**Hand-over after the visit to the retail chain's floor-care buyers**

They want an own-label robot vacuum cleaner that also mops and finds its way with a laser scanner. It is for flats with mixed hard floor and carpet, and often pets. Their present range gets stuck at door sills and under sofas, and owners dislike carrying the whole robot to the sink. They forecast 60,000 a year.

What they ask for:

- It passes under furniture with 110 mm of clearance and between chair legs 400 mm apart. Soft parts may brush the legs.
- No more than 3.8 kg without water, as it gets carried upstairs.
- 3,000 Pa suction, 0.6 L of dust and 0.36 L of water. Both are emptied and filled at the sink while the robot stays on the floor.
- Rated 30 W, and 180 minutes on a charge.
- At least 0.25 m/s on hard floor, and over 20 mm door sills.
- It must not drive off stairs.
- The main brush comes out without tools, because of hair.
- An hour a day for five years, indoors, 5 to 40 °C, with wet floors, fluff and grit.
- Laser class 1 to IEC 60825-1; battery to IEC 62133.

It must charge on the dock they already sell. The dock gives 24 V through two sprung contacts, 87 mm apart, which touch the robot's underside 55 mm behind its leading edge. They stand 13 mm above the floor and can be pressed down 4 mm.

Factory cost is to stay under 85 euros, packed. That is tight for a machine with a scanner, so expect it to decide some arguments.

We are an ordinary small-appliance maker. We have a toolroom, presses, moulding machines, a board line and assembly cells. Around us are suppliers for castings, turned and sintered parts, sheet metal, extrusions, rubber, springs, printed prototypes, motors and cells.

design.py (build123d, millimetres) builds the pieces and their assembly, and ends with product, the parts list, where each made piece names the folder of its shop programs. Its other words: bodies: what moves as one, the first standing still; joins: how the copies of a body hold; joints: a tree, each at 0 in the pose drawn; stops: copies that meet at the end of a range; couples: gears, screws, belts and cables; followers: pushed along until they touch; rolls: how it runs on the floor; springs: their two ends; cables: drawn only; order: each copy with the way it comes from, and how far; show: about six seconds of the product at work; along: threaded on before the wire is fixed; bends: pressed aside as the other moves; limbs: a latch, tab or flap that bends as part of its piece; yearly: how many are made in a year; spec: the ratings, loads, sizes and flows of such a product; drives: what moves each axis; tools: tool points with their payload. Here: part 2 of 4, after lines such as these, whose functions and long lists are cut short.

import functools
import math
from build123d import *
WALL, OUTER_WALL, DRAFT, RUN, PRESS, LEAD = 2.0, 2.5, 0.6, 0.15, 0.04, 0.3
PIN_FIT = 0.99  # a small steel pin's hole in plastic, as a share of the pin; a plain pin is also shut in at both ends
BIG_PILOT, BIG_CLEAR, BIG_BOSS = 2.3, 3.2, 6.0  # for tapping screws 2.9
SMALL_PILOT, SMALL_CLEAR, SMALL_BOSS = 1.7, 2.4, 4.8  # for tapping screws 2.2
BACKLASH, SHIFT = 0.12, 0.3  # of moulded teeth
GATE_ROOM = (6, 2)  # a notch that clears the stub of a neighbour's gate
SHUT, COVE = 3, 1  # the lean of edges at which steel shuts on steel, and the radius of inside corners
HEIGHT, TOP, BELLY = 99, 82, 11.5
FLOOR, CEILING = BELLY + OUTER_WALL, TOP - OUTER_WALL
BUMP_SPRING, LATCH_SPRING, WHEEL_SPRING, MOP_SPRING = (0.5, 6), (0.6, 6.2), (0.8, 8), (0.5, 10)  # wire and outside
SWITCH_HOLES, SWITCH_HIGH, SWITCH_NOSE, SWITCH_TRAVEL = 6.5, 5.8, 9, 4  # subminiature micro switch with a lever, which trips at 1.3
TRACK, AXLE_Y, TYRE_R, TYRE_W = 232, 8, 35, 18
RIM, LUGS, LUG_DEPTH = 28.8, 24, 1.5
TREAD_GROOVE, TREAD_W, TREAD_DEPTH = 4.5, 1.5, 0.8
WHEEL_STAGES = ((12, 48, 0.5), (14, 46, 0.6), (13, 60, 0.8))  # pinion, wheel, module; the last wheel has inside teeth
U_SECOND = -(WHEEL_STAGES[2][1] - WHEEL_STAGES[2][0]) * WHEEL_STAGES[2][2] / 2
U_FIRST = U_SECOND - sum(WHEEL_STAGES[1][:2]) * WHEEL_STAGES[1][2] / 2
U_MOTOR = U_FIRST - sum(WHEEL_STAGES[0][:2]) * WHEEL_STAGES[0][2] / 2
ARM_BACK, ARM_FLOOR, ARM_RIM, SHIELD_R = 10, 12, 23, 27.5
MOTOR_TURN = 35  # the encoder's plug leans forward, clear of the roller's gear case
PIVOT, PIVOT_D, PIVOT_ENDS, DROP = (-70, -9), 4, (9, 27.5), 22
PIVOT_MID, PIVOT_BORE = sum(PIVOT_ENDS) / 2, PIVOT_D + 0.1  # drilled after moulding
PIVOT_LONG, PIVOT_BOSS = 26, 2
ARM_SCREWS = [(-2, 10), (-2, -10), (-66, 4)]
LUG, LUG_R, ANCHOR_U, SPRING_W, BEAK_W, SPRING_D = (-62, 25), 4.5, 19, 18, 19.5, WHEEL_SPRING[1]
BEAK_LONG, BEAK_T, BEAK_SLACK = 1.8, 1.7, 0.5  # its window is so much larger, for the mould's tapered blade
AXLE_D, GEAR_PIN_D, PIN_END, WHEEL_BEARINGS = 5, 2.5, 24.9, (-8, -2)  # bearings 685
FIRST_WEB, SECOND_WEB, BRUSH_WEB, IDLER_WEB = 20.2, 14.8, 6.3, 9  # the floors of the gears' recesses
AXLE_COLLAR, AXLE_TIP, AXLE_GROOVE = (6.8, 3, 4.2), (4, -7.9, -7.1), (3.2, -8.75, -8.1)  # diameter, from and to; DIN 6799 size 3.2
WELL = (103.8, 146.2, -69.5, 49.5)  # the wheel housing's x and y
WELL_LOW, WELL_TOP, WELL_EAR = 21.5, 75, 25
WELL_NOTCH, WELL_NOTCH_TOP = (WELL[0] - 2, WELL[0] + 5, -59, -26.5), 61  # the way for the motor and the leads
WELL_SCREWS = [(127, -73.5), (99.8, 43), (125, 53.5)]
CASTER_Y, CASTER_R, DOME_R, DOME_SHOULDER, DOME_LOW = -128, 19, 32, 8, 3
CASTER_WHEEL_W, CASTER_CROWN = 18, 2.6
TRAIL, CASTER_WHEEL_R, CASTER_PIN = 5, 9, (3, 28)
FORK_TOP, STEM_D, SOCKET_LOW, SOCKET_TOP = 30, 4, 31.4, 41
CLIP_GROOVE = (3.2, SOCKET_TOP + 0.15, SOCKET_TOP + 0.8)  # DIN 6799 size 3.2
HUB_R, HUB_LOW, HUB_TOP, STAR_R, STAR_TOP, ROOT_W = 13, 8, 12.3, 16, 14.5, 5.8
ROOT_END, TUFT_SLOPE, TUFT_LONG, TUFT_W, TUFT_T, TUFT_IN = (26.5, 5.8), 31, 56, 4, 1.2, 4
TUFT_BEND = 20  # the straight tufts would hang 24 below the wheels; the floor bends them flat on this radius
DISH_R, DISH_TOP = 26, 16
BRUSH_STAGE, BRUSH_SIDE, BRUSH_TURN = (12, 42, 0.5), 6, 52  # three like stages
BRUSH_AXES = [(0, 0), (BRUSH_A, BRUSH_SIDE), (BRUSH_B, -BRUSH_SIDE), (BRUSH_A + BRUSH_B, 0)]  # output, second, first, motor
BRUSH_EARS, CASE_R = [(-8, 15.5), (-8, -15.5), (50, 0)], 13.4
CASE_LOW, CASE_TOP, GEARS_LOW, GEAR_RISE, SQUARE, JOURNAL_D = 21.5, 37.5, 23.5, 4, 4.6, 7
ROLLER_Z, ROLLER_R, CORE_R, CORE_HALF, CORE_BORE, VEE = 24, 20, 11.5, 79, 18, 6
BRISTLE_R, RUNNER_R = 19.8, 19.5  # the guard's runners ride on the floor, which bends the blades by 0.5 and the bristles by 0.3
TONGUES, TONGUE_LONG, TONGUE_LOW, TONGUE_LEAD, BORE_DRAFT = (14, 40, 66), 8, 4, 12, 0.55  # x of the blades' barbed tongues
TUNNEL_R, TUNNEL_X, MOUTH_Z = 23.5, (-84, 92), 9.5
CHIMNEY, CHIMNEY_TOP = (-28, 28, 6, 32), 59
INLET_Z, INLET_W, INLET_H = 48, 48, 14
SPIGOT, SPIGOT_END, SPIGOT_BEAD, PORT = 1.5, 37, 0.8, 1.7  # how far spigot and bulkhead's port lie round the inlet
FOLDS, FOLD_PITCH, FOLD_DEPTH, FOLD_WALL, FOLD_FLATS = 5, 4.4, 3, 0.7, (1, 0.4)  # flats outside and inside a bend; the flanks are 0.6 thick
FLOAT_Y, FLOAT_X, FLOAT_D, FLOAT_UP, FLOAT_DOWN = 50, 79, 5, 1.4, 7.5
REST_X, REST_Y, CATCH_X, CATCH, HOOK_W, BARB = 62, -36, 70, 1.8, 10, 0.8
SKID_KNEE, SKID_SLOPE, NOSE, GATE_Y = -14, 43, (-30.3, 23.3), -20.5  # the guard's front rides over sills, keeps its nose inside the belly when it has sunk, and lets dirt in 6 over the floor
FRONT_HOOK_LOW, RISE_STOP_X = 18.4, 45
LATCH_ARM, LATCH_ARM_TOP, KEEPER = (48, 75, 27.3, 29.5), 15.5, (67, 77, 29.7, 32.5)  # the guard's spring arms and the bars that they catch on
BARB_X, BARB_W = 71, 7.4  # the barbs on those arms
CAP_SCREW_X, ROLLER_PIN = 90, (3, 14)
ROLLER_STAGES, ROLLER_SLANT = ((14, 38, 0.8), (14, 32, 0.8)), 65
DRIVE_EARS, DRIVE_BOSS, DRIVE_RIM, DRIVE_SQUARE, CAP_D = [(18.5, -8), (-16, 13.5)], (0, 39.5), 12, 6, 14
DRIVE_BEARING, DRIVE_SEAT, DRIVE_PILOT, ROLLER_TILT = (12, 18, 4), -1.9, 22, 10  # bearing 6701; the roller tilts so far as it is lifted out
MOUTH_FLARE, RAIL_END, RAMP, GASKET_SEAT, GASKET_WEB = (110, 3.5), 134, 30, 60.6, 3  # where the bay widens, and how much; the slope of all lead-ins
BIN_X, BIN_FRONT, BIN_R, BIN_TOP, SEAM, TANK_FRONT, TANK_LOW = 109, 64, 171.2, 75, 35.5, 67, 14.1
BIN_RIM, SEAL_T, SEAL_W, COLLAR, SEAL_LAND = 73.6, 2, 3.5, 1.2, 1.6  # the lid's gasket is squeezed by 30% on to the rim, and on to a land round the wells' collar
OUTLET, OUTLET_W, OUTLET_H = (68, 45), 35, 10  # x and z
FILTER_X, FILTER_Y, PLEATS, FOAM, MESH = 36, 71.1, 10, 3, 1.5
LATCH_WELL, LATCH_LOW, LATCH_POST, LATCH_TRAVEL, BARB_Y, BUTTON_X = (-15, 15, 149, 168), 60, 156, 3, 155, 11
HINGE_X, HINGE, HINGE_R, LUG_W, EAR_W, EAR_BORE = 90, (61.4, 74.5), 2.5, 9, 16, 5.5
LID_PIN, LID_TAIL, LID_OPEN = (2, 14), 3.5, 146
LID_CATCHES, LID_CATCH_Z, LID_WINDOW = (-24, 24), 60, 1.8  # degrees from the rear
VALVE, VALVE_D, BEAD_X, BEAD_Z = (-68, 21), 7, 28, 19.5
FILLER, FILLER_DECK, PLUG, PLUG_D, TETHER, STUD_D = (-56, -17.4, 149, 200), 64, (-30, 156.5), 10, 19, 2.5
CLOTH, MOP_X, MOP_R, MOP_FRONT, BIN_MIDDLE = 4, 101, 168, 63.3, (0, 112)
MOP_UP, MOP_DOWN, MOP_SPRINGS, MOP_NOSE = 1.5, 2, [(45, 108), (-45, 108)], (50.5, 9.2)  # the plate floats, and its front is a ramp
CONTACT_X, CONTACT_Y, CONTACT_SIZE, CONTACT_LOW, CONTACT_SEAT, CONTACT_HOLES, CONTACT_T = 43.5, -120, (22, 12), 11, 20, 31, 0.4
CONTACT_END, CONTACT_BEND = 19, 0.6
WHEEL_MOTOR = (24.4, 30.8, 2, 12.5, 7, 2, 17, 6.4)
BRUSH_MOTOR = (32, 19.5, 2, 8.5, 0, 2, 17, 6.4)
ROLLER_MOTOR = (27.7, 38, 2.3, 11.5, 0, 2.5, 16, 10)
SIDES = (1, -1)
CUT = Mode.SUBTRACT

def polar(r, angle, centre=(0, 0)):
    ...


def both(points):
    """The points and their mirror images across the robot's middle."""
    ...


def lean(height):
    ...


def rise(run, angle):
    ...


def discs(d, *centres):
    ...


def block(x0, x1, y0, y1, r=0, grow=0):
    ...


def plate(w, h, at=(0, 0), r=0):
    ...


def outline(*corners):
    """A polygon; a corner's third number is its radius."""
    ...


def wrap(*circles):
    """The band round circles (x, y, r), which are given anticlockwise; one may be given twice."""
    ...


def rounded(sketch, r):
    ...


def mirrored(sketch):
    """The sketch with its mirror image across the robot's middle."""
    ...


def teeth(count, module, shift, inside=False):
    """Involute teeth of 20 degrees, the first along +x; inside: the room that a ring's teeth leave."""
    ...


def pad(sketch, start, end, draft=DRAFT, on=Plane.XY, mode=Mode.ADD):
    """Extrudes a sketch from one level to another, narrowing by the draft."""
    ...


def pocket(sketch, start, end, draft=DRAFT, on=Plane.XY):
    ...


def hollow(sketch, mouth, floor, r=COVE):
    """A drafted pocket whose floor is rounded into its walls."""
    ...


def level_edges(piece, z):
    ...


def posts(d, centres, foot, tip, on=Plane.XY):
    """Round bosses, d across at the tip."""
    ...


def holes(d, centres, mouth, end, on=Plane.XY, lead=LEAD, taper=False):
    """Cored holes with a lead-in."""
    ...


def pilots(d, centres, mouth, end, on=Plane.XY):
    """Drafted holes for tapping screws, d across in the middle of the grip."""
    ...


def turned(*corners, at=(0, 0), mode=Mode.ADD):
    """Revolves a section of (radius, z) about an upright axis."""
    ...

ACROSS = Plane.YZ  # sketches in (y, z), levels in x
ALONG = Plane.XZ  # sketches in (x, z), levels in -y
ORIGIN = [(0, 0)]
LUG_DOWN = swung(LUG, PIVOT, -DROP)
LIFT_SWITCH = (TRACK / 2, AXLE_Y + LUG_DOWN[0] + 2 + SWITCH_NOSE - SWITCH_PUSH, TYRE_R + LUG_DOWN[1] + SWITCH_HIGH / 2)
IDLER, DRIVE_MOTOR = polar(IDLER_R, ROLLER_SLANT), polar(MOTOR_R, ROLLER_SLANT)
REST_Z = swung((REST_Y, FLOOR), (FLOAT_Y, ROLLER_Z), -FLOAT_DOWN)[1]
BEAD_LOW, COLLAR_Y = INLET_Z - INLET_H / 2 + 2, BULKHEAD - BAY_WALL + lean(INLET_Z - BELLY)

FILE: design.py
def make_contact():
    """A hat-shaped charging plate whose crown shows through the floor."""
    half, end, t, r = CONTACT_SIZE[0] / 2, CONTACT_END, CONTACT_T, CONTACT_BEND
    outer = [(half, CONTACT_LOW, r + t), (half, CONTACT_SEAT, r), (end, CONTACT_SEAT), (end, CONTACT_SEAT + t), (half - t, CONTACT_SEAT + t, r + t), (half - t, CONTACT_LOW + t, r)]
    with BuildPart() as contact:
        pad(outline(*outer, *((-c[0], *c[1:]) for c in outer[::-1])), -CONTACT_SIZE[1] / 2, CONTACT_SIZE[1] / 2, 0, ALONG)
        holes(SMALL_CLEAR, both([(CONTACT_HOLES / 2, 0)]), CONTACT_SEAT + t, CONTACT_SEAT, lead=0)
    return contact.part


# ---------------------------------------------------------------- Wheel modules
WHEEL_MOTOR_SCREWS = [polar(s * WHEEL_MOTOR[6] / 2, 90 + MOTOR_TURN, (U_MOTOR, 0)) for s in SIDES]


def arm_case(grow):
    first, second = (U_FIRST, 0, 13.3 + grow), (U_SECOND, 0, 15.1 + grow)
    return wrap(second, first, (U_MOTOR, 0, 11.2 + grow), first)


def arm_ears(r):
    """The screw bosses, each tied to the gear case."""
    return [wrap((u, v, r), (U_MOTOR if u < U_FIRST else U_SECOND, 0, r + 1)) for u, v in ARM_SCREWS]


def beak(reach, grow=0):
    """It keeps the spring's hook on the post."""
    back = LUG[0] - SMALL_BOSS / 2 + 0.25
    return block(back - reach, back, LUG[1] - BEAK_T / 2, LUG[1] + BEAK_T / 2, grow=grow)


def make_left_arm():
    """Swing arm and gear case in one, with the shield that closes the wheel."""
    with BuildPart() as arm:
        pad(arm_case(1.8) + discs(2 * SHIELD_R) + wrap((*PIVOT, 4.6), (U_MOTOR, -2, 9), (*LUG, LUG_R)) + discs(SMALL_BOSS + 1, ARM_SCREWS[2]), ARM_BACK, ARM_FLOOR, 0)
        pad(discs(2 * SHIELD_R - 0.4) - discs(2 * SHIELD_R - 3), ARM_BACK, ARM_BACK - 0.6, 0)
        pad(arm_case(1.7), ARM_FLOOR, ARM_RIM)
        for ear in arm_ears(SMALL_BOSS / 2 + 0.1):
            pad(ear, ARM_FLOOR, ARM_RIM)
        posts(8.6, [PIVOT], ARM_FLOOR, PIVOT_ENDS[1])
        posts(8.6, [PIVOT], ARM_BACK, PIVOT_ENDS[0])
        for start, end in (((2.4, -1.6), (U_MOTOR - 8.4, -7.2)), ((-1.2, 2.4), (ARM_SCREWS[2][0] - 0.8, ARM_SCREWS[2][1]))):  # two ribs tie the pivot to the case
            pad(wrap((PIVOT[0] + start[0], PIVOT[1] + start[1], 1.2), (*end, 1.2)), ARM_FLOOR, ARM_RIM - 1)
        pad(wrap((*LUG, 1), (*ARM_SCREWS[2], 1)), ARM_FLOOR, SPRING_W - 1.5)  # two ribs brace the spring's post
        pad(wrap((LUG[0] - 0.5, LUG[1] - 5.5, 0.9), (U_MOTOR - 2, 11.5, 0.9)), ARM_FLOOR, SPRING_W - 1.8)
        hollow(arm_case(0), ARM_RIM, ARM_FLOOR, 0.5)
        # Axle boss, the spring's post with its beak, and the peg that trips the lift switch
        posts(11, ORIGIN, ARM_BACK, AXLE_COLLAR[2])
        posts(SMALL_BOSS, [LUG], ARM_FLOOR, BEAK_W + WALL)
        pocket(Pos(-BEAK_SLACK, 0) * beak(4, BEAK_SLACK), ARM_BACK, BEAK_W, 0)
        pad(beak(BEAK_LONG), BEAK_W, BEAK_W + WALL, 0)
        posts(4, [LUG], ARM_BACK, -2)
        pad(discs(5, (U_FIRST, 0)), ARM_FLOOR, ARM_FLOOR + 0.2, 0)
        holes(AXLE_D - PRESS, ORIGIN, AXLE_COLLAR[2], ARM_FLOOR)
        for mouth in PIVOT_ENDS:
            holes(PIVOT_BORE, [PIVOT], mouth, PIVOT_MID)
        holes(13.4, [(U_SECOND, 0)], ARM_FLOOR, ARM_BACK - 1)
        holes(GEAR_PIN_D + 0.05, [(U_FIRST, 0)], ARM_FLOOR + 0.2, PIN_END - 14.1, lead=0.15)
        holes(WHEEL_MOTOR[7] + RUN, [(U_MOTOR, 0)], ARM_BACK, ARM_FLOOR)
        holes(2.2, WHEEL_MOTOR_SCREWS, ARM_FLOOR, ARM_BACK, lead=0)
        pilots(SMALL_PILOT, ARM_SCREWS, ARM_RIM, ARM_FLOOR)
    return arm.part


def make_right_arm():
    with BuildPart() as arm:
        mirror(make_left_arm(), Plane.XZ)
    return arm.part


def make_left_arm_cover():
    pins = [(U_FIRST, 0), (U_SECOND, 0)]
    with BuildPart() as cover:
        pad(arm_case(1.6) + discs(SMALL_BOSS + 1.4, *ARM_SCREWS), ARM_RIM, ARM_RIM + WALL, 0)
        pad(arm_case(-0.15) - arm_case(-1.35), ARM_RIM, ARM_RIM - 0.7, 0)
        pad(discs(6, *pins), ARM_RIM + WALL, ARM_RIM + 3, 0)
        posts(6, pins[:1], ARM_RIM, 22.3)
        posts(6, pins[1:], ARM_RIM, 17.7)
        holes(GEAR_PIN_D * PIN_FIT, pins[:1], 22.3, PIN_END)
        holes(GEAR_PIN_D * PIN_FIT, pins[1:], 17.7, PIN_END)
        holes(SMALL_CLEAR, ARM_SCREWS, ARM_RIM + WALL, ARM_RIM, lead=0)
    return cover.part


def make_right_arm_cover():
    with BuildPart() as cover:
        mirror(make_left_arm_cover(), Plane.XZ)
    return cover.part


def make_first_gear():
    with BuildPart() as gear:
        pad(teeth(WHEEL_STAGES[1][0], WHEEL_STAGES[1][2], SHIFT), 12.4, 18, 0)
        pad(teeth(*WHEEL_STAGES[0][1:], -SHIFT), 18, 22, 0)
        pocket(discs(19) - discs(6), 22, FIRST_WEB, 0)
        holes(GEAR_PIN_D + 0.1, ORIGIN, 22, 12.4)
    return gear.part


def make_second_gear():
    """Its sleeve runs in the arm's wall, and its pinion reaches into the wheel."""
    with BuildPart() as gear:
        pad(teeth(WHEEL_STAGES[2][0], WHEEL_STAGES[2][2], SHIFT), 3, 9.4, 0)
        pad(discs(13.2), 12.2, 9.4)
        pad(discs(16), 12.2, 12.7, 0)
        pad(teeth(*WHEEL_STAGES[1][1:], -SHIFT), 12.7, 17.4, 0)
        pocket(discs(22) - discs(6), 17.4, SECOND_WEB, 0)
        turned((3, 15), (4.8, 15), (4.6, 11), (3.2, 11), mode=CUT)
        holes(GEAR_PIN_D + 0.1, ORIGIN, 17.4, 3)
    return gear.part


def rim_seat():
    """The rim's outer line, with the ridge that keeps the tyre on."""
    half = TYRE_W / 2
    return [(RIM - lean(half), -half), (RIM, -1), (RIM + 0.8, -0.6), (RIM + 0.8, 0.6), (RIM, 1), (RIM - lean(half), half)]


def make_wheel():
    half, (inner, outer) = TYRE_W / 2, WHEEL_BEARINGS
    with BuildPart() as wheel:
        turned((4.6, -half + 1), (7.4, -half + 1), (7.6, 0.5), (RIM - 2.3, 0.5), (RIM - 2.1, -half), *rim_seat(), (22, half), (22, 2.5), (7.6, 2.5), (7.6, 3), (4.6, 3))
        pocket(teeth(*WHEEL_STAGES[2][1:], SHIFT, inside=True) - discs(20), half, 2.5, 0)
        pad(Sketch([(Rot(0, 0, 60 * k) * block(6.8, RIM - 1.5, -0.8, 0.8)).face() for k in range(6)]), 0.5, -6.5)
        holes(11 - PRESS, ORIGIN, inner, inner + 5)
        holes(11 - PRESS, ORIGIN, outer + 5, outer)
    return wheel.part


def make_tyre():
    """Moulded over the wheel's rim. The lugs' flanks slope, to leave the mould's four slides."""
    half, floor = TYRE_W / 2, TYRE_R - LUG_DEPTH
    notch = outline((floor, -0.5), (floor + 2, -2.5), (floor + 2, 2.5), (floor, 0.5))
    with BuildPart() as tyre:
        turned(*rim_seat(), (TYRE_R, half, 1.5), (TYRE_R, -half, 1.5))
        for s in SIDES:
            pocket(Sketch([(Rot(0, 0, 360 / LUGS * (k + 0.25 * s)) * notch).face() for k in range(LUGS)]), s * half, s * 0.5, 0)
            turned(*((r, s * TREAD_GROOVE + way * (TREAD_W / 2 + rise(r - TYRE_R, 5))) for way in SIDES for r in (TYRE_R + 1, TYRE_R - TREAD_DEPTH)[::way]), mode=CUT)
    return tyre.part


def axle_section():
    end, r, (collar, low, top), (tip, foot, seat) = AXLE_GROOVE[1] - 1, AXLE_D / 2, AXLE_COLLAR, AXLE_TIP
    return [(0, end), (tip / 2 - 0.3, end), (tip / 2, end + 0.3), (tip / 2, foot), (r, seat), (r, low), (collar / 2, low), (collar / 2, top), (r, top),
            (r, ARM_FLOOR - 0.5), (r - 0.4, ARM_FLOOR), (0, ARM_FLOOR)]


def make_axle():
    """Its knurled end is pressed into the arm up to the collar; the wheel's bearings slide on from the other end, and a clip keeps them."""
    with BuildPart() as axle:
        turned(*axle_section())
        pocket(discs(AXLE_D + 1) - discs(AXLE_GROOVE[0]), *AXLE_GROOVE[1:], 0)
    return axle.part


def pivot_section():
    return [*pin_section(PIVOT_D, PIVOT_LONG)[:3], (PIVOT_D / 2, PIVOT_LONG), (3, PIVOT_LONG), (3, PIVOT_LONG + 0.9), (2.7, PIVOT_LONG + 1.2), (0, PIVOT_LONG + 1.2)]


def make_pivot_pin():
    """Knurled under its head, where the housing's boss grips it."""
    with BuildPart() as pin:
        turned(*pivot_section())
    return pin.part


def well_section(inset):
    y0, y1, top = WELL[2] - 1, WELL[3] + 1, WELL_TOP - inset
    slope = inset * math.sqrt(2)
    return outline((y0, WELL_LOW), (y1, WELL_LOW), (y1, 52.5 - slope), (28 - slope + inset, top), (-58 + slope - inset, top), (y0, 62.5 - slope))


def make_left_wheel_housing():
    """The fender that carries the arm's pivot, its two stops, the spring's post and the lift switch."""
    x0, roof = TRACK / 2, WELL_TOP - WALL
    pivot, anchor = (AXLE_Y + PIVOT[0], TYRE_R + PIVOT[1]), [(x0 + SPRING_W, AXLE_Y + ANCHOR_U)]
    stop, anchor_tip = AXLE_Y + LUG_DOWN[0] + LUG_R + 0.05, TYRE_R + LUG[1] - SPRING_D / 2 - 0.3
    screw, peg = ([(LIFT_SWITCH[0] + s * SWITCH_HOLES / 2, LIFT_SWITCH[1])] for s in (-1, 1))
    with BuildPart() as housing:
        pad(block(*WELL, 5), WELL_LOW, WELL_TOP)
        pad(well_section(0), WELL[0], WELL[1], 0, ACROSS, Mode.INTERSECT)
        pad(Sketch([wrap((x, y, 3.6), (min(max(x, WELL[0] + 8), WELL[1]), min(max(y, WELL[2] + 6), WELL[3] - 6), 6.2)).face() for x, y in WELL_SCREWS]), WELL_LOW, WELL_EAR)
        with BuildPart(mode=CUT) as room:
            pad(block(*WELL, 3, -WALL), WELL_LOW, WELL_TOP)
            pad(well_section(WALL), WELL[0], WELL[1], 0, ACROSS, Mode.INTERSECT)
            fillet(room.edges().filter_by_position(Axis.Z, WELL_TOP - 30, WELL_TOP), COVE)
        with BuildPart():  # the inner cheek of the pivot
            pad(block(x0 + 5.9, x0 + 9.2, WELL[2] + 1, pivot[0] + 5.3), WELL_TOP, WELL_LOW)
            pad(well_section(1), WELL[0], WELL[1], 0, ACROSS, Mode.INTERSECT)
        pocket(block(*WELL_NOTCH), WELL_LOW, WELL_NOTCH_TOP, SHUT)
        pad(plate(3.4, 10, (x0 + 11.3, AXLE_Y)), roof, TYRE_R + SHIELD_R)
        pad(block(x0 + 9.5, x0 + 13, stop - lean(roof - TYRE_R - LUG_DOWN[1]), stop + 5), roof, TYRE_R + 17)
        posts(SMALL_BOSS, anchor, roof, anchor_tip)
        posts(SMALL_BOSS, screw, roof, LIFT_SWITCH[2])
        posts(3.6, peg, roof, LIFT_SWITCH[2])
        pad(discs(2.2, *peg), LIFT_SWITCH[2], LIFT_SWITCH[2] - 3, 0)
        pocket(block(x0 + SPRING_W - 4.5, x0 + SPRING_W + 5, -54, AXLE_Y + ANCHOR_U - 4, 2), WELL_TOP, roof, 0)  # way in for the spring
        holes(BIG_CLEAR, WELL_SCREWS, WELL_EAR, WELL_LOW, lead=0)
        pilots(SMALL_PILOT, anchor, anchor_tip, roof)
        pilots(SMALL_PILOT, screw, LIFT_SWITCH[2], roof)
        posts(7.4, [pivot], WELL[1] - 1, WELL[1] + PIVOT_BOSS, ACROSS)
        holes(PIVOT_D - PRESS, [pivot], WELL[1] + PIVOT_BOSS, x0 + 5, ACROSS)
    return housing.part


def make_right_wheel_housing():
    with BuildPart() as housing:
        mirror(make_left_wheel_housing(), Plane.YZ)
    return housing.part


# ---------------------------------------------------------------- Caster
def dome(inset, top):
    """The fork's bowl, a shallow crown with a full shoulder; or with an inset the room in it."""
    r, sphere = CASTER_R - inset, DOME_R - inset
    z = lambda q: DOME_LOW + DOME_R - math.sqrt(sphere ** 2 - q ** 2)
    with BuildSketch(Plane.XZ) as section:
        with BuildLine():
            ThreePointArc((0, z(0)), (r / 2, z(r / 2)), (r, z(r)))
            Polyline((r, z(r)), (r + lean(top - z(r)), top), (0, top), (0, z(0)))
        make_face()
        fillet(section.vertices().sort_by_distance((r, z(r), 0))[0], DOME_SHOULDER - inset)
    return section.sketch


def make_caster_fork():
    half, roof = CASTER_WHEEL_W / 2 + 0.4, 2 * CASTER_WHEEL_R + 1
    with BuildPart() as fork:
        revolve(dome(0, roof + WALL), Axis.Z)
        with BuildPart(mode=CUT):  # hollow round the roller's box
            revolve(dome(WALL, roof + WALL), Axis.Z)
            pocket(block(-half - WALL - 0.2, half + WALL + 0.2, TRAIL - CASTER_WHEEL_R - 3.2, 2 * CASTER_R, 4), 0, roof + WALL)
        posts(STEM_D + 4.5, ORIGIN, roof + 1, FORK_TOP)
        pocket(plate(2 * half, 2 * CASTER_WHEEL_R + 1.8, (0, TRAIL), 3), 0, roof)
        holes(STEM_D - PRESS, ORIGIN, FORK_TOP, roof + WALL)
        holes(CASTER_PIN[0] - PRESS, [(TRAIL, CASTER_WHEEL_R)], CASTER_R, -CASTER_R, ACROSS, 0)
    return fork.part


def make_caster_wheel():
    """A barrel, cored from both ends."""
    r, end, half = CASTER_WHEEL_R, CASTER_WHEEL_R - CASTER_CROWN, CASTER_WHEEL_W / 2
    with BuildPart() as wheel:
        with BuildSketch(Plane.XZ):
            with BuildLine():
                ThreePointArc((end, -half), (r, 0), (end, half))
                Polyline((end, half), (0, half), (0, -half), (end, -half))
            make_face()
        revolve(axis=Axis.Z)
        for s in SIDES:
            turned((3.4, s * half), (5.4, s * half), (5.3, s), (3.5, s), mode=CUT)
            holes(CASTER_PIN[0] + RUN + 2 * lean(half), ORIGIN, s * half, 0, taper=True)
    return wheel.part


def make_caster_pin():
    """Knurled at the end that goes in last."""
    return make_pin(*CASTER_PIN)


def stem_section():
    r, low, top = STEM_D / 2, FORK_TOP - 8, CLIP_GROOVE[2] + 1.8
    return [(0, low), (r - 0.4, low), (r, low + 0.5), (r, FORK_TOP), (3.5, FORK_TOP), (3.5, SOCKET_LOW), (r, SOCKET_LOW), (r, top - 0.5), (r - 0.4, top), (0, top)]


def make_caster_stem():
    """Knurled below its collar."""
    with BuildPart() as stem:
        turned(*stem_section())
        pocket(discs(STEM_D + 1) - discs(CLIP_GROOVE[0]), *CLIP_GROOVE[1:], 0)
    return stem.part


# ---------------------------------------------------------------- Side brushes
def brush_case(grow):
    r, (_, _), (a, side), (b, _), (m, _) = CASE_R + grow, *BRUSH_AXES
    return wrap((0, 0, r), (a, -side, r), (b, -side, r), (m, 0, r), (b, side, r), (a, side, r))


def brush_flange():
    ears = [wrap((x, y, 3.5), (*(BRUSH_AXES[3] if x > 0 else (0, 0)), 6)) for x, y in BRUSH_EARS]
    return brush_case(0.3) + ears[0] + ears[1] + ears[2]


def make_brush_case():
    floor, pins = CASE_LOW + 1.6, BRUSH_AXES[1:3]
    with BuildPart() as case:
        pad(brush_flange(), CASE_TOP, CASE_TOP - WALL)
        pad(brush_case(0), CASE_TOP - WALL, CASE_LOW)
        hollow(brush_case(-1.6), CASE_TOP, floor, 0.8)
        pad(discs(JOURNAL_D + 4) + discs(5, *pins), CASE_LOW, CASE_LOW - 2, 0)
        pad(discs(JOURNAL_D + 4) + discs(5, pins[0]), floor, GEARS_LOW - 0.15, 0)
        posts(4.6, pins[1:], floor, GEARS_LOW + GEAR_RISE - 0.15)
        holes(JOURNAL_D + RUN + 0.05, ORIGIN, GEARS_LOW - 0.15, CASE_LOW - 2, taper=True)
        holes(2 * PIN_FIT, pins[:1], GEARS_LOW - 0.15, CASE_LOW - 1)
        holes(2 * PIN_FIT, pins[1:], GEARS_LOW + GEAR_RISE - 0.15, CASE_LOW - 1)
        holes(BIG_CLEAR, BRUSH_EARS, CASE_TOP, CASE_TOP - WALL, lead=0)
    return case.part


def make_brush_lid():
    motor, top = BRUSH_AXES[3], CASE_TOP + WALL
    tips = (CASE_TOP - WALL, GEARS_LOW + 7.7, GEARS_LOW + GEAR_RISE + 7.7)
    with BuildPart() as lid:
        pad(brush_flange(), CASE_TOP, top, 0)
        pad(brush_case(-1.75) - brush_case(-2.75), CASE_TOP, CASE_TOP - 1, 0)
        for at, d, bore, tip, end in zip(BRUSH_AXES, (6, 4.4, 4.4), (3 + RUN, 2.05, 2.05), tips, (top, top - 0.9, top - 0.9)):
            posts(d, [at], CASE_TOP, tip)
            holes(bore, [at], tip, end)
        holes(BRUSH_MOTOR[7] + RUN, [motor], top, CASE_TOP)
        holes(2.2, [(motor[0], s * BRUSH_MOTOR[6] / 2) for s in SIDES], CASE_TOP, top, lead=0)
        holes(BIG_CLEAR, BRUSH_EARS, top, CASE_TOP, lead=0)
    return lid.part


def make_brush_gear():
    with BuildPart() as gear:
        pad(teeth(BRUSH_STAGE[0], BRUSH_STAGE[2], SHIFT), 0, 4.5, 0)
        pad(teeth(*BRUSH_STAGE[1:], -SHIFT), 4.5, 7.5, 0)
        pocket(discs(16.5) - discs(5), 7.5, BRUSH_WEB, 0)
        holes(2.1, ORIGIN, 7.5, 0)
    return gear.part


def make_brush_shaft():
    """The output gear, with its two journals and the square that carries the brush."""
    tip, top = HUB_TOP - 0.5, GEARS_LOW + 3.5
    with BuildPart() as shaft:
        pad(teeth(*BRUSH_STAGE[1:], -SHIFT), GEARS_LOW, top, 0)
        pocket(discs(16.5) - discs(6), top, top - 1.5, 0)
        pad(discs(JOURNAL_D), GEARS_LOW, CASE_LOW - 2, 0)
        pad(discs(JOURNAL_D), CASE_LOW - 2, DISH_TOP - 0.3)
        pad(plate(SQUARE, SQUARE, r=0.5), DISH_TOP - 0.3, tip)
        posts(3.8, ORIGIN, top, CASE_TOP - WALL - 0.2)
        pad(discs(3), CASE_TOP - WALL - 0.2, CASE_TOP + 1.3, 0)
        pilots(SMALL_PILOT, ORIGIN, tip, top - 1.5)
    return shaft.part


def make_brush_hub():
    seat = HUB_TOP - 0.5
    with BuildPart() as hub:
        turned((0, HUB_LOW), (8, HUB_LOW, 8), (HUB_R, HUB_TOP - 0.8), (HUB_R, HUB_TOP), (0, HUB_TOP))
        turned((6, HUB_TOP), (HUB_R - 2, HUB_TOP), (7.5, HUB_LOW + WALL), (6, HUB_LOW + WALL), mode=CUT)
        pad(plate(8.4, 8.4, r=1), HUB_TOP, DISH_TOP - 0.7, 0)  # keys the star
        pocket(plate(SQUARE + 0.1, SQUARE + 0.1, r=0.5), DISH_TOP - 0.7, seat)
        pocket(discs(4.8), HUB_LOW, seat - 1.5, 0)
        holes(SMALL_CLEAR, ORIGIN, seat - 1.5, seat, lead=0)
    return hub.part


def on_tuft(along, above=0):
    """A place (radius, z) measured along a tuft from the end of its root."""
    return polar(above, 90 - TUFT_SLOPE, polar(along, -TUFT_SLOPE, ROOT_END))


def tuft_section():
    """Of a tuft as it is bought and moulded in, and as it hangs off the floor."""
    return outline(*(on_tuft(along, s * TUFT_T / 2) for along, s in ((-TUFT_IN, 1), (TUFT_LONG, 1), (TUFT_LONG, -1), (-TUFT_IN, -1))))


def make_tuft():
    """A flat bundle of nylon bristles."""
    sloping = (ROOT_END[1] - TUFT_T / 2) / math.sin(math.radians(TUFT_SLOPE))
    knee, mitre = on_tuft(sloping)[0], rise(TUFT_T / 2, TUFT_SLOPE / 2)
    tip = knee + TUFT_LONG - sloping
    section = outline(on_tuft(-TUFT_IN, TUFT_T / 2), (knee + mitre, TUFT_T, TUFT_BEND), (tip, TUFT_T), (tip, 0), (knee - mitre, 0, TUFT_BEND + TUFT_T), on_tuft(-TUFT_IN, -TUFT_T / 2))
    with BuildPart() as tuft:
        pad(section, -TUFT_W / 2, TUFT_W / 2, 0, ALONG)
    return tuft.part


def make_brush_star():
    """Three rubber roots on a ring, moulded round the tufts."""
    root = outline((STAR_R - 2, STAR_TOP), (20.5, STAR_TOP, 3), on_tuft(-3.5, 1.7), on_tuft(0, 1.5), on_tuft(0, -1.5), on_tuft(-6, -1.6), (18.3, HUB_TOP, 1), (STAR_R - 2, HUB_TOP))
    with BuildPart() as star:
        pad(discs(2 * STAR_R) - plate(8, 8, r=1), HUB_TOP, STAR_TOP, 0)
        for k in range(3):
            side = ALONG.rotated((0, 0, 120 * k))
            pad(root, -ROOT_W / 2, ROOT_W / 2, 0, side)
            pocket(tuft_section(), -TUFT_W / 2, TUFT_W / 2, 0, side)
    return star.part


# ---------------------------------------------------------------- Roller module
def tunnel(r):
    """The section of the roller's room, or of its wall: a half round on two legs."""
    foot = r - lean(ROLLER_Z - MOUTH_Z) * (1 if r == TUNNEL_R else -1)
    with BuildSketch() as section:
        with BuildLine():
            CenterArc((0, ROLLER_Z), r, 0, 180)
            Polyline((-r, ROLLER_Z), (-foot, MOUTH_Z), (foot, MOUTH_Z), (r, ROLLER_Z))
        make_face()
    return section.sketch


def inlet(grow):
    return plate(INLET_W + 2 * grow, INLET_H + 2 * grow, (0, INLET_Z), 2 + grow)


def outlet(grow):
    return plate(OUTLET_W + 2 * grow, OUTLET_H + 2 * grow, OUTLET, 1 + grow)


def under_skid(knee, level, *r):
    """The wedge under a face that rises forward from its knee, which may be rounded."""
    top = polar(22, 180 - SKID_SLOPE, (knee, level))
    return outline((0, level - 1), (0, level), (knee, level, *r), top, (top[0], level - 1))


def over_guard():
    """The section of the room above the guard's plate."""
    crest = SKID_KNEE - (NOSE[1] - MOUTH_Z) / rise(1, SKID_SLOPE)
    return outline((SKID_KNEE, MOUTH_Z), (crest, NOSE[1]), (-80, NOSE[1]), (-80, 80), (80, 80), (80, MOUTH_Z))


def rest_fingers():
    return mirrored(block(REST_X - 1.5, REST_X + 1.5, REST_Y, -TUNNEL_R + 2))

def make_roller_housing():
    """It floats on two arms, and two fingers end its fall. The chimney leads the dirt up to the bellows, which a bead keeps on the spigot."""
    x0, x1 = TUNNEL_X
    ears = [(-u, ROLLER_Z + v) for u, v in DRIVE_EARS]
    arms = mirrored(block(FLOAT_X - 3, FLOAT_X, TUNNEL_R - 1.5, FLOAT_Y + 5))
    with BuildPart() as housing:
        pad(tunnel(TUNNEL_R), x0, x1, 0, ACROSS)
        for end in (CHIMNEY_TOP, MOUTH_Z):
            pad(block(*CHIMNEY, 3), ROLLER_Z, end)
        for s in SIDES:
            pad(arms, ROLLER_Z, ROLLER_Z + s * 5)
            pad(discs(FLOAT_D, (FLOAT_Y, ROLLER_Z)), s * (FLOAT_X - 1), s * (FLOAT_X + 4), 0, ACROSS)
        pad(rest_fingers(), REST_Z, REST_Z + 6)
        pad(mirrored(block(CATCH_X - HOOK_W / 2, CATCH_X + HOOK_W / 2, -TUNNEL_R - CATCH, -TUNNEL_R + 1)), ROLLER_Z, FRONT_HOOK_LOW + 2.5)
        pad(mirrored(block(*KEEPER)), ROLLER_Z, ROLLER_Z - 5)
        pad(inlet(SPIGOT), -CHIMNEY[3] + 1, -SPIGOT_END, on=ALONG)
        pad(inlet(SPIGOT + SPIGOT_BEAD) & block(-INLET_W, INLET_W, BEAD_LOW, TOP), 1.2 - SPIGOT_END, -SPIGOT_END, 0, ALONG)
        with BuildPart(mode=CUT) as room:
            pad(tunnel(TUNNEL_R - WALL), x0, x1, 0, ACROSS)
            pad(block(x0 + 1.8, x1 - 1.8, -30, 30), MOUTH_Z, ROLLER_Z + TUNNEL_R, mode=Mode.INTERSECT)
            fillet([edge for edge in room.edges() - level_edges(room, MOUTH_Z) if edge.length < x1], COVE)
        hollow(block(*CHIMNEY, 2, -1.8), MOUTH_Z, CHIMNEY_TOP - WALL)
        pocket(inlet(0), -SPIGOT_END, -CHIMNEY[3] + 4, on=ALONG)
        pocket(under_skid(SKID_KNEE, MOUTH_Z), x0, x1, 0, ACROSS)
        # The gear case's pilot and bosses at one end, the bearing cap's notch at the other
        holes(DRIVE_PILOT, [(0, ROLLER_Z)], x0, x0 + 3, ACROSS)
        posts(SMALL_BOSS, ears, x0, x0 - DRIVE_RIM + WALL, ACROSS)
        pilots(SMALL_PILOT, ears, x0 - DRIVE_RIM + WALL, x0, ACROSS)
        pocket(wrap((0, ROLLER_Z, CAP_D / 2 + 0.2), (0, 0, CAP_D / 2 + 0.7)), x1 - 3, x1, 0, ACROSS)
    return housing.part


def hook_frame(x, y, angle):
    return Pos(x, y) * Rot(0, 0, angle)


def hook_window(deep=2.2, back=0.15):
    """The opening through which the mould reaches a hook's barb."""
    return block(-HOOK_W / 2, HOOK_W / 2, -deep, back)


@functools.cache
def hook(foot, catch):
    """A snap arm whose inner face is y = 0; its barb looks to -y, its square ledge catches at that height, and a finger lifts it by its tip."""
    tip = catch + 6
    with BuildPart() as arm:
        pad(outline((0.15, foot), (2, foot), (1.7, tip), (0.6, tip), (0.4, catch + 3.2), (-BARB, catch + 0.6), (-BARB, catch), (0, catch)), -HOOK_W, HOOK_W, 0, ACROSS)
        pad(plate(HOOK_W, 10), foot, tip, SHUT, mode=Mode.INTERSECT)
    return arm.part


def tongue_windows(reach=0.4):
    """The openings through which the mould reaches the barbs of the guard's front hooks."""
    return mirrored(block(CATCH_X - HOOK_W / 2, CATCH_X + HOOK_W / 2, -TUNNEL_R - CATCH - reach, -TUNNEL_R + 0.4))


def make_roller_guard():
    """Two rigid hooks hang its front on the housing; behind, two spring arms latch it, and let go when they are pressed forward.
    It holds the bearing cap in, and rides on the floor on two runners. Its front is a skid, whose nose ends the float's rise."""
    (x0, x1), (root, tip, front, back) = TUNNEL_X, LATCH_ARM
    low, ledge, catch = MOUTH_Z - WALL, -TUNNEL_R - CATCH - 0.15, ROLLER_Z + 0.1
    tongue = outline((ledge - 0.1, FRONT_HOOK_LOW), (ledge, catch), (-TUNNEL_R - 0.15, catch), (-TUNNEL_R - 0.15, catch + 1), (ledge, catch + 2.6), (ledge - 2.4, catch + 2.6), (ledge - 2.7, FRONT_HOOK_LOW + 2.5))
    barb = outline((front + 0.1, LATCH_ARM_TOP), (back - 0.1, LATCH_ARM_TOP), (back - 0.2, catch), (KEEPER[2] + BARB, catch), (KEEPER[2] + BARB, catch + 0.6), (back - 0.7, catch + 3.6), (front + 0.25, catch + 3.6))
    lug = outline((TUNNEL_R + 0.3, MOUTH_Z), (TUNNEL_R + 3.5, MOUTH_Z), (TUNNEL_R + 3.3, MOUTH_Z + 2.5), (TUNNEL_R + 1.3, MOUTH_Z + 2.5))
    with BuildPart() as guard:
        pad(block(x0, x1 + 5, NOSE[0], back, 3) + block(*CHIMNEY, 3, 0.5), NOSE[1], low)
        pocket(over_guard(), x0, x1 + 5, 0, ACROSS)
        pocket(under_skid(SKID_KNEE - 0.6, low, 11), x0, x1 + 5, 0, ACROSS)
        pocket(block(-CORE_HALF - 1, CORE_HALF + 1, GATE_Y, 15, 2) + tongue_windows(), low, NOSE[1])
        pocket(mirrored(block(root, tip + 1.5, front - 2.3, back + 1)), MOUTH_Z, low, 0)
        pad(mirrored(block(root - 8, tip, front, back)), low, LATCH_ARM_TOP)
        for s in SIDES:
            for section, middle, wide in ((tongue, CATCH_X, HOOK_W), (barb, BARB_X, BARB_W)):
                with BuildPart():
                    pad(section, s * (middle - wide), s * (middle + wide), 0, ACROSS)
                    pad(plate(wide, 100, (s * middle, 0)), LATCH_ARM_TOP, catch + 4, SHUT, mode=Mode.INTERSECT)
            pad(discs(2 * RUNNER_R, (0, ROLLER_Z)) & block(-20, 20, 0, low), s * (CORE_HALF + 2), s * (CORE_HALF + 4.5), 0, ACROSS)
            pad(lug, s * (CORE_HALF + 1), s * (CORE_HALF + 3), 0, ACROSS)  # behind the housing's wall
        pad(block(x1 - 2.2, x1 + 0.2, -2, 4), MOUTH_Z, ROLLER_Z - 4)
        pocket(discs(CAP_D + 0.3, (0, ROLLER_Z)), x1 - 3, x1 + 1, 0, ACROSS)
        pad(block(x1 + 1.6, x1 + 4, -6, 6), MOUTH_Z, ROLLER_Z + 4)
        pad(Sketch([plate(1.5, 3, (x, 16)).face() for x in (x0 + 2.8, x1 - 2.8)]), MOUTH_Z, MOUTH_Z + 2.5)  # lugs inside the housing's ends
    return guard.part


SCRAPER = [(15.5, MOUTH_Z - WALL), (22.5, MOUTH_Z - WALL), (22.5, MOUTH_Z - WALL - 1), (17.2, MOUTH_Z - WALL - 1), (18.2, 3), (17.2, 3)]


def make_scraper():
    with BuildPart() as scraper:
        pad(outline(*SCRAPER), -CORE_HALF, CORE_HALF, 0, ACROSS)
    return scraper.part


def make_pivot_cap():
    reach = CAP_SCREW_X - FLOAT_X
    with BuildPart() as cap:
        pad(block(0.3, reach + 4, -5, 5, 1), 0, 2.5, 0)
        pad(block(0.3, 6, -4.5, 4.5, 1), 2.5, 4.6, 0)
        pocket(discs(FLOAT_D + 2 * RUN), 0, 4.3, 0, ACROSS)
        holes(BIG_CLEAR, [(reach, 0)], 2.5, 0, lead=0)
    return cap.part


def bellows_rows(crest, root):
    """Places along the cuff and the folds: y, and how far the bore lies round the inlet. crest, root: the widths of the flats."""
    start, cuff = SPIGOT_END - 2, SPIGOT - 0.25
    fold = [(root / 2, 0), ((FOLD_PITCH - crest) / 2, FOLD_DEPTH), ((FOLD_PITCH + crest) / 2, FOLD_DEPTH), (FOLD_PITCH - root / 2, 0)]
    return [(CHIMNEY[3] + 0.5, cuff), *((start + k * FOLD_PITCH + y, cuff + depth) for k in range(FOLDS) for y, depth in fold)]


def bellows_bore():
    with BuildPart() as bore:
        loft([ALONG.offset(-y) * inlet(grow) for y, grow in (*bellows_rows(*FOLD_FLATS[::-1]), (COLLAR_Y, 0.5), (GASKET_SEAT + 1, 0.5))], ruled=True)
    return bore.part


def make_bellows():
    """A limp boot of thin, deep folds. Its cuff is stretched behind the spigot's bead, and its collar is buttoned into the bulkhead."""
    rows = bellows_rows(*FOLD_FLATS)
    with BuildPart() as bellows:
        loft([ALONG.offset(-y) * inlet(grow + FOLD_WALL) for y, grow in rows], ruled=True)
        pad(inlet(PORT + 1), -rows[-1][0], 0.15 - COLLAR_Y, 0, ALONG)
        pad(inlet(PORT + 0.1), 0.15 - COLLAR_Y, -GASKET_SEAT, 0, ALONG)
        pad(inlet(PORT + 1), -GASKET_SEAT, -GASKET_SEAT - 1, 0, ALONG)
        add(bellows_bore(), mode=CUT)
    return bellows.part


def drive_case(grow):
    idler = (*IDLER, 16.6 + grow)
    return wrap((0, 0, 14.1 + grow), idler, (*DRIVE_MOTOR, 12.3 + grow), idler)


def drive_flange():
    return [drive_case(2), *(wrap((*ear, 3.2), (0, 0, 7)) for ear in DRIVE_EARS), discs(6.4, DRIVE_BOSS)]


DRIVE_MOTOR_SCREWS = [polar(ROLLER_MOTOR[6] / 2, ROLLER_SLANT + s * 90, DRIVE_MOTOR) for s in SIDES]


def make_drive_case():
    """The roller's gear case; z runs outward from the housing's end."""
    with BuildPart() as case:
        for lobe in drive_flange():
            pad(lobe, DRIVE_RIM, DRIVE_RIM - WALL, 1)
        pad(drive_case(1.8), DRIVE_RIM - WALL, 0, 1)
        posts(SMALL_BOSS, [DRIVE_BOSS], DRIVE_RIM - WALL, 4)
        pocket(drive_case(0), DRIVE_RIM, WALL)
        pad(discs(DRIVE_PILOT - 0.4), 0, DRIVE_SEAT - 0.9, 0)
        pad(discs(6, IDLER), WALL, WALL + 0.2, 0)
        holes(DRIVE_BEARING[1] - PRESS, ORIGIN, WALL, DRIVE_SEAT)
        pocket(discs(DRIVE_BEARING[1] - 2), DRIVE_SEAT, DRIVE_SEAT - 0.9, 0)
        holes(3 * PIN_FIT, [IDLER], WALL + 0.2, 0)
        holes(ROLLER_MOTOR[7] + RUN, [DRIVE_MOTOR], 0, WALL)
        holes(2.7, DRIVE_MOTOR_SCREWS, WALL, 0, lead=0)
        holes(SMALL_CLEAR, DRIVE_EARS, DRIVE_RIM, DRIVE_RIM - WALL, lead=0)
        pilots(SMALL_PILOT, [DRIVE_BOSS], DRIVE_RIM, 5.5)
    return case.part


def make_drive_cover():
    with BuildPart() as cover:
        for lobe in drive_flange():
            pad(lobe, DRIVE_RIM, DRIVE_RIM + WALL, 0)
        pad((drive_case(-0.15) - drive_case(-1.35)) + discs(6, IDLER), DRIVE_RIM, DRIVE_RIM - 0.7, 0)
        pad(discs(6, IDLER), DRIVE_RIM + WALL, DRIVE_RIM + WALL + 1.1, 0)
        holes(3.05, [IDLER], DRIVE_RIM - 0.7, DRIVE_RIM + WALL + 0.1)
        holes(3 + RUN, ORIGIN, DRIVE_RIM, DRIVE_RIM + WALL)
        holes(SMALL_CLEAR, [*DRIVE_EARS, DRIVE_BOSS], DRIVE_RIM + WALL, DRIVE_RIM, lead=0)
    return cover.part


def make_idler_gear():
    with BuildPart() as gear:
        pad(teeth(ROLLER_STAGES[1][0], ROLLER_STAGES[1][2], SHIFT), 2.4, 7, 0)
        pad(teeth(*ROLLER_STAGES[0][1:], -SHIFT), 7, 11.1, 0)
        pocket(discs(24) - discs(6.5), 11.1, IDLER_WEB, 0)
        holes(3.1, ORIGIN, 11.1, 2.4)
    return gear.part


def make_roller_gear():
    """The output gear. Its sleeve runs in a sealed bearing; the square socket is flared, so that the roller can tilt."""
    socket, mouth, r = DRIVE_SQUARE + 0.35, DRIVE_SEAT - 0.3, (DRIVE_BEARING[0] + PRESS) / 2
    with BuildPart() as gear:
        pad(teeth(*ROLLER_STAGES[1][1:], -SHIFT), 2.4, 6.4, 0)
        pocket(discs(19.5) - discs(12), 6.4, 4.6, 0)
        pad(discs(DRIVE_BEARING[0] + 1.6), 2.4, DRIVE_SEAT + DRIVE_BEARING[2], 0)
        turned((0, 2.4), (r, 2.4), (r, DRIVE_SEAT), (r - LEAD, mouth), (0, mouth))
        posts(4, ORIGIN, 6.4, DRIVE_RIM - 0.2)
        pad(discs(3), DRIVE_RIM - 0.2, DRIVE_RIM + WALL, 0)
        pocket(plate(socket, socket, r=0.6), 0, 4.2, 0)
        pocket(plate(socket, socket, r=0.6), 0, mouth, -ROLLER_TILT)
    return gear.part


def vee(half_width, half_length):
    """The line of a blade, seen from above."""
    side = lambda x: VEE * (2 * abs(x) / CORE_HALF - 1)
    stations = (-half_length, 0, half_length)
    return outline(*((x, side(x) - half_width) for x in stations), *((x, side(x) + half_width) for x in stations[::-1]))


def tongues(half_width):
    return vee(half_width, CORE_HALF) & Sketch([plate(TONGUE_LONG, 2 * CORE_R, (s * x, 0)).face() for x in TONGUES for s in SIDES])


def core_bore(mode):
    for s in SIDES:
        pad(discs(CORE_BORE), s * CORE_HALF, s * 1, BORE_DRAFT, ACROSS, mode)


@functools.cache
def blade():
    """A blade whose foot lies in the core's groove, and whose tongues go through the core's wall."""
    with BuildPart() as strip:
        pad(vee(1, CORE_HALF - 1), 0, ROLLER_R + 1, 0)
        pad(discs(2 * ROLLER_R) - discs(2 * (CORE_R - 1.3)), -CORE_HALF, CORE_HALF, 0, ACROSS, Mode.INTERSECT)
        pad(tongues(0.95), CORE_R, TONGUE_LOW + 1.5)
    return strip.part


def make_roller_core():
    with BuildPart() as core:
        pad(discs(2 * CORE_R), -CORE_HALF, CORE_HALF, 0, ACROSS)
        core_bore(CUT)
        add([Rot(a, 0, 0) * blade() for a in (0, 180)], mode=CUT)
    return core.part


def make_blade():
    """Its tongues' barbs snap in under the core's wall."""
    with BuildPart() as rubber:
        core_bore(Mode.ADD)
        pad(tongues(1 + BARB), CORE_BORE / 2, TONGUE_LOW, TONGUE_LEAD, mode=Mode.INTERSECT)
        add(blade())
    return rubber.part


def make_bristle_row():
    """Tufts in a V on a thin foot."""
    count = 21
    with BuildPart() as row:
        pad((discs(2 * CORE_R + 1.6) - discs(2 * CORE_R)) & outline((0, 0), polar(30, -33), polar(30, 33)), -CORE_HALF + 2, CORE_HALF - 2, 0, ACROSS)
        for k in range(count):
            t = 2 * k / (count - 1) - 1
            pad(discs(2.8, (t * (CORE_HALF - 5), 0)), -CORE_R - 0.4, -BRISTLE_R, 0, ALONG.rotated((24 * (2 * abs(t) - 1), 0, 0)))
    return row.part


def roller_end():
    """The hair shield and the plug that both ends of the roller have; z runs outward from the core's end."""
    pad(discs(28), 0, WALL, 0)
    pad(discs(CORE_BORE), 0, -6, BORE_DRAFT)
    pocket(discs(CORE_BORE - 3.6), -6, 0)


def make_drive_end():
    """The square's tip is crowned, so that the roller can tilt."""
    with BuildPart() as end:
        roller_end()
        pad(plate(DRIVE_SQUARE, DRIVE_SQUARE, r=0.8), WALL, 7)
        pad(end.faces().sort_by(Axis.Z)[-1].moved(Pos(0, 0, -7)), 7, 9, ROLLER_TILT)
        holes(2.6, ORIGIN, 0, 7.2, taper=True)
    return end.part


def make_idle_end():
    with BuildPart() as end:
        roller_end()
        posts(6.5, ORIGIN, 0, -5)
        holes(3 - PRESS, ORIGIN, WALL, -5)
    return end.part


def make_roller_pin():
    """Knurled where it sits in the idle end, and ground for the bearing."""
    return make_pin(*ROLLER_PIN)


def make_bearing_cap():
    """It holds a bearing 683; z runs outward from the core's end."""
    r, end = CAP_D / 2, TUNNEL_X[1] + 1.5 - CORE_HALF
    with BuildPart() as cap:
        turned((0, 2.8), (12, 2.8), (12, 4.3), (r + 0.08, 4.3), (r - 0.02, end, 0.5), (0, end))
        turned((4.3, end), (5.7, end), (5.6, 9.5), (4.4, 9.5), mode=CUT)
        pocket(discs(8), 2.8, 5.8, 0)
        holes(7 - PRESS, ORIGIN, 5.8, 9)
        pocket(discs(5.4), 9, end - 1.5, 0)
    return cap.part


# ---------------------------------------------------------------- Container and mop
def bin_plan(inset, front=BIN_FRONT, r=3):
    return rounded(block(-BIN_X + inset, BIN_X - inset, front + inset, 200) & discs(2 * (BIN_R - inset)), r)


TANK_INSET = lean(BIN_RIM - SEAM)
BEAD_FRONT, BEAD_REAR = TANK_FRONT + TANK_INSET - 0.8, BIN_R - TANK_INSET + 0.8
MOP_HOOKS = [hook_frame(s * BEAD_X, BEAD_FRONT - 0.15, 180) for s in SIDES] + [hook_frame(0, BEAD_REAR + 0.15, 0)]
LID_HOOKS = [Rot(0, 0, a) * Pos(0, BIN_R + 0.85) for a in LID_CATCHES]
MOP_TOP, TANK_GUIDE = CLOTH + OUTER_WALL, CLOTH + OUTER_WALL + MOP_UP + 0.3
FILTER_END = FILTER_Y + PLEATS + FOAM + MESH
FILTER_RIGHT, FILTER_TOP = BIN_X - WALL - TANK_INSET, BIN_TOP - SEAL_T - 0.2


def mop_plan(inset, front):
    return rounded(block(-MOP_X + inset, MOP_X - inset, front + inset, 200) & discs(2 * (MOP_R - inset)), 6 - inset)


def filler(grow):
    return block(*FILLER, grow=grow)


def wells(grow, r=0):
    """The filler's and the latch's, which lie outside the dust's room."""
    return block(FILLER[0], *LATCH_WELL[1:3], 200, r, grow)


def dust_plan(inset, from_wells, r):
    return rounded((block(-BIN_X, BIN_X, BIN_FRONT, 200, grow=-inset) & discs(2 * (BIN_R - inset))) - wells(from_wells), r)


def spring_seats():
    inside = MOP_SPRING[1] - 2 * MOP_SPRING[0]
    return discs(inside - 0.2, *MOP_SPRINGS) - discs(inside - 2.8, *MOP_SPRINGS)


def make_tank():
    """0.36 litres; the bin's floor is welded on as its lid. Its front edge is bevelled, to find the rails."""
    front = TANK_FRONT + TANK_INSET
    with BuildPart() as tank:
        pad(bin_plan(TANK_INSET, TANK_FRONT), SEAM, TANK_LOW)
        pad(mirrored(block(BEAD_X - 5, BEAD_X + 5, BEAD_FRONT, BEAD_FRONT + 2)) + block(-5, 5, BEAD_REAR - 2, BEAD_REAR), BEAD_Z, BEAD_Z - 2, 0)
        hollow(bin_plan(TANK_INSET + WALL, TANK_FRONT, 1.8), SEAM, TANK_LOW + WALL)
        pocket(outline((front, TANK_LOW), (front + 3, TANK_LOW), (front, TANK_LOW + rise(3, RAMP))), -BIN_X, BIN_X, 0, ACROSS)
        pad(mirrored(block(34.1, 35.9, 88, 140)), TANK_LOW + 1, SEAM)  # baffles, which carry the bin's floor
        pad(mop_plan(2.3, TANK_FRONT + 2) - mop_plan(3.8, TANK_FRONT + 2), TANK_LOW, TANK_GUIDE)  # guides the mop plate
        posts(3.6, [BIN_MIDDLE], TANK_LOW, TANK_GUIDE)  # the gate's pad
        pad(spring_seats(), TANK_LOW, TANK_LOW - 2, 0)
        holes(VALVE_D, [VALVE], -TANK_FRONT + 1, -TANK_FRONT - 4, ALONG, 0)
    return tank.part


def grip():
    return block(-12, 12, SEAM + 4, LATCH_LOW - LATCH_TRAVEL - 1, 3)


def make_bin():
    """0.6 litres. Two ribs hold the filters against the gasket round the outlet; the latch's well has a window for a finger.
    Beside it, a shaft leads down to the tank, which is filled from above while the container stands level."""
    floor, root, backing = SEAM + WALL, SEAM + 1, (FILTER_END, FILTER_END + 2.4)
    lug = outline(HINGE, (BIN_FRONT, HINGE[1]), (BIN_FRONT, BIN_RIM), (BIN_FRONT + 1, BIN_RIM), (BIN_FRONT + 1, HINGE[1] - 2 * HINGE_R), (HINGE[0], HINGE[1] - HINGE_R))
    with BuildPart() as dust:
        pad(bin_plan(0), BIN_RIM, SEAM)
        with BuildPart(mode=CUT) as room:
            pad(dust_plan(WALL, COLLAR + SEAL_LAND, 2), BIN_RIM, floor)
            fillet(level_edges(room, floor), COVE)
            pocket(block(FILTER_X - 2.4, FILTER_X, BIN_FRONT - 2, FILTER_END + 2.8), floor, BIN_RIM)
            pocket(block(FILTER_X - 1, FILTER_X + 3, *backing) + block(FILTER_RIGHT - 3, BIN_X + 2, *backing), floor, BIN_RIM)
        pad(wells(COLLAR, 2.5) & bin_plan(0), BIN_RIM, BIN_TOP)  # the collar stops the lid, and carries the latch's cover
        pocket(block(*LATCH_WELL, 1), BIN_TOP, floor)
        pocket(plate(*GATE_ROOM[::-1], (LATCH_WELL[0] + 0.3, LATCH_POST)), BIN_TOP, BIN_TOP - 2 * LATCH_TRAVEL)
        pocket(grip(), -BIN_R - 1, -LATCH_WELL[3] + 1, 0, ALONG)
        posts(3.4, [(0, LATCH_POST)], root, BIN_TOP - WALL - LATCH_TRAVEL)
        pad(bin_plan(TANK_INSET + WALL + 0.15, TANK_FRONT, 2) - bin_plan(TANK_INSET + WALL + 1.4, TANK_FRONT, 1) + discs(4, BIN_MIDDLE), SEAM, SEAM - 1.2, 0)  # locates on the tank; the gate's pad
        pocket(inlet(0) + outlet(0), -BIN_FRONT + 1, -BIN_FRONT - 4, 0, ALONG)
        pocket(rounded(filler(0) & discs(2 * (BIN_R - WALL)), 1.5), BIN_TOP, FILLER_DECK)
        pocket(rounded(filler(0) & discs(2 * (BIN_R - TANK_INSET - WALL)), 1.5), SEAM, FILLER_DECK - WALL)
        pocket(filler(1), SEAM, SEAM - 1.2, 0)
        holes(PLUG_D, [PLUG], FILLER_DECK, FILLER_DECK - WALL)
        holes(STUD_D, [(PLUG[0] - TETHER, PLUG[1])], FILLER_DECK, FILLER_DECK - WALL)
        # The lid's hinges and catches
        for s in SIDES:
            pad(discs(2 * HINGE_R, HINGE) + lug, s * HINGE_X, s * (HINGE_X + LUG_W), 0, ACROSS)
            holes(LID_PIN[0] - 0.01, [HINGE], s * (HINGE_X + LUG_W), s * HINGE_X, ACROSS, 0.15)  # the pin's knurl bites in it
        pad(Sketch([(frame * block(-HOOK_W / 2, HOOK_W / 2, -2, -0.15)).face() for frame in LID_HOOKS]), BIN_RIM, LID_CATCH_Z)
    return dust.part


def make_bin_lid():
    """It swings on two wide ears, whose tails stop it, and two hooks keep it shut against its gasket; a rib holds the filters down."""
    top, front = BIN_TOP + WALL, BIN_FRONT + 0.4
    lip = lambda inset: dust_plan(SEAL_W + inset, COLLAR + SEAL_W + inset, 1.5) - block(FILTER_X - 2.4, 200, 0, FILTER_END + 2.8, grow=inset)
    ear = discs(2 * HINGE_R - 0.4, HINGE) + plate(2 * HINGE_R - 0.4, 1, (HINGE[0], HINGE[1] + 0.5)) + block(HINGE[0] - LID_TAIL, front + 3, BIN_TOP, top)
    with BuildPart() as lid:
        pad(bin_plan(0.4) - block(FILLER[1], *LATCH_WELL[1:3], 200, grow=COLLAR + 0.2) - filler(0.3), BIN_TOP, top, 0)
        pocket(outline((front, top), (front + 2, top), (front, top - rise(2, RAMP))), -BIN_X, BIN_X, 0, ACROSS)
        pad(lip(0.7) - lip(2.1), BIN_TOP, BIN_TOP - 3, 0)
        pad(block(FILTER_X + 6, FILTER_RIGHT - 8, FILTER_Y + 4, FILTER_Y + 5.3), BIN_TOP, FILTER_TOP + 0.2, 0)
        for s in SIDES:
            pad(ear, s * (HINGE_X - EAR_W), s * (HINGE_X - 0.2), 0, ACROSS)
            holes(LID_PIN[0] + RUN, [HINGE], s * (HINGE_X - 0.2), s * (HINGE_X - EAR_BORE), ACROSS, 0.15)
        pad(Sketch([(frame * block(-HOOK_W / 2 - 2.5, HOOK_W / 2 + 2.5, -4, 2, 1)).face() for frame in LID_HOOKS]), BIN_TOP, top, 0)
        pocket(Sketch([(frame * hook_window(LID_WINDOW)).face() for frame in LID_HOOKS]), top, BIN_TOP, 0)
        add([frame * Rot(0, 180, 0) * hook(-BIN_TOP, 0.1 - LID_CATCH_Z) for frame in LID_HOOKS])
    return lid.part


def make_lid_pin():
    """Knurled where it sits in the bin's lug."""
    return make_pin(*LID_PIN)


def make_latch():
    """Pressing its button takes the barb from behind the cover's rib."""
    with BuildPart() as latch:
        pad(block(*LATCH_WELL, 1, -0.25), BIN_TOP, LATCH_LOW)
        pad(block(-BUTTON_X, BUTTON_X, BARB_Y + 3, LATCH_WELL[3] - 0.6, 1), BIN_TOP, TOP)
        for x in (-8, 0, 8):
            pad(outline((LATCH_WELL[2] + 1, BIN_TOP), (BARB_Y, BIN_TOP), (BARB_Y, CEILING - 0.3), (BARB_Y - 1, CEILING - 0.3), (LATCH_WELL[2] + 1, BIN_TOP + 1.6)), x - 1.2, x + 1.2, 0, ACROSS)
        pocket(block(*LATCH_WELL, 0.5, -2.1), LATCH_LOW, BIN_TOP - WALL)
        pocket(block(-BUTTON_X + WALL, BUTTON_X - WALL, BARB_Y + 5, LATCH_WELL[3] - 2.6, 0.5), BIN_TOP - WALL, TOP - WALL)
    return latch.part


def make_latch_cover():
    with BuildPart() as cover:
        pad(block(*LATCH_WELL[:3], 200, 2.5, COLLAR) & discs(2 * (BIN_R - 0.4)), BIN_TOP, BIN_TOP + WALL, 0)
        pocket(block(-BUTTON_X - 0.3, BUTTON_X + 0.3, LATCH_WELL[2] + 0.7, LATCH_WELL[3] - 0.3, 1), BIN_TOP, BIN_TOP + WALL, 0)
    return cover.part


def make_plug():
    """It is pulled by its flap, and stays on its tether. Its pinhole lets air in as the pump draws, and is too fine to weep."""
    r, stud, under = PLUG_D / 2, STUD_D / 2, -WALL - 0.1
    with BuildPart() as plug:
        turned((0.3, 1.6), (r + 1.5, 1.6, 0.6), (r + 1.5, 0), (r + 0.3, 0), (r + 0.3, -3.5), (r - 0.5, -5), (r - 1.3, -5), (r - 1.3, -0.5), (0.3, -0.5))
        pad(plate(1.4, 10, (-2, 0), 0.6), 1.6, 11.6)
        pad(block(-TETHER, -r, -1.5, 1.5), 0, 1, 0)
        turned((0, 1.6), (3, 1.6, 0.6), (3, 0), (stud + 0.15, 0), (stud + 0.15, under), (stud + 0.7, under), (stud - 0.4, under - 2.5), (0, under - 2.5), at=(-TETHER, 0))
    return plug.part


def down_ramp(top, z):
    """The place at height z on a slope that falls rearward from a point."""
    return (top[0] + (top[1] - z) / rise(1, RAMP), z)
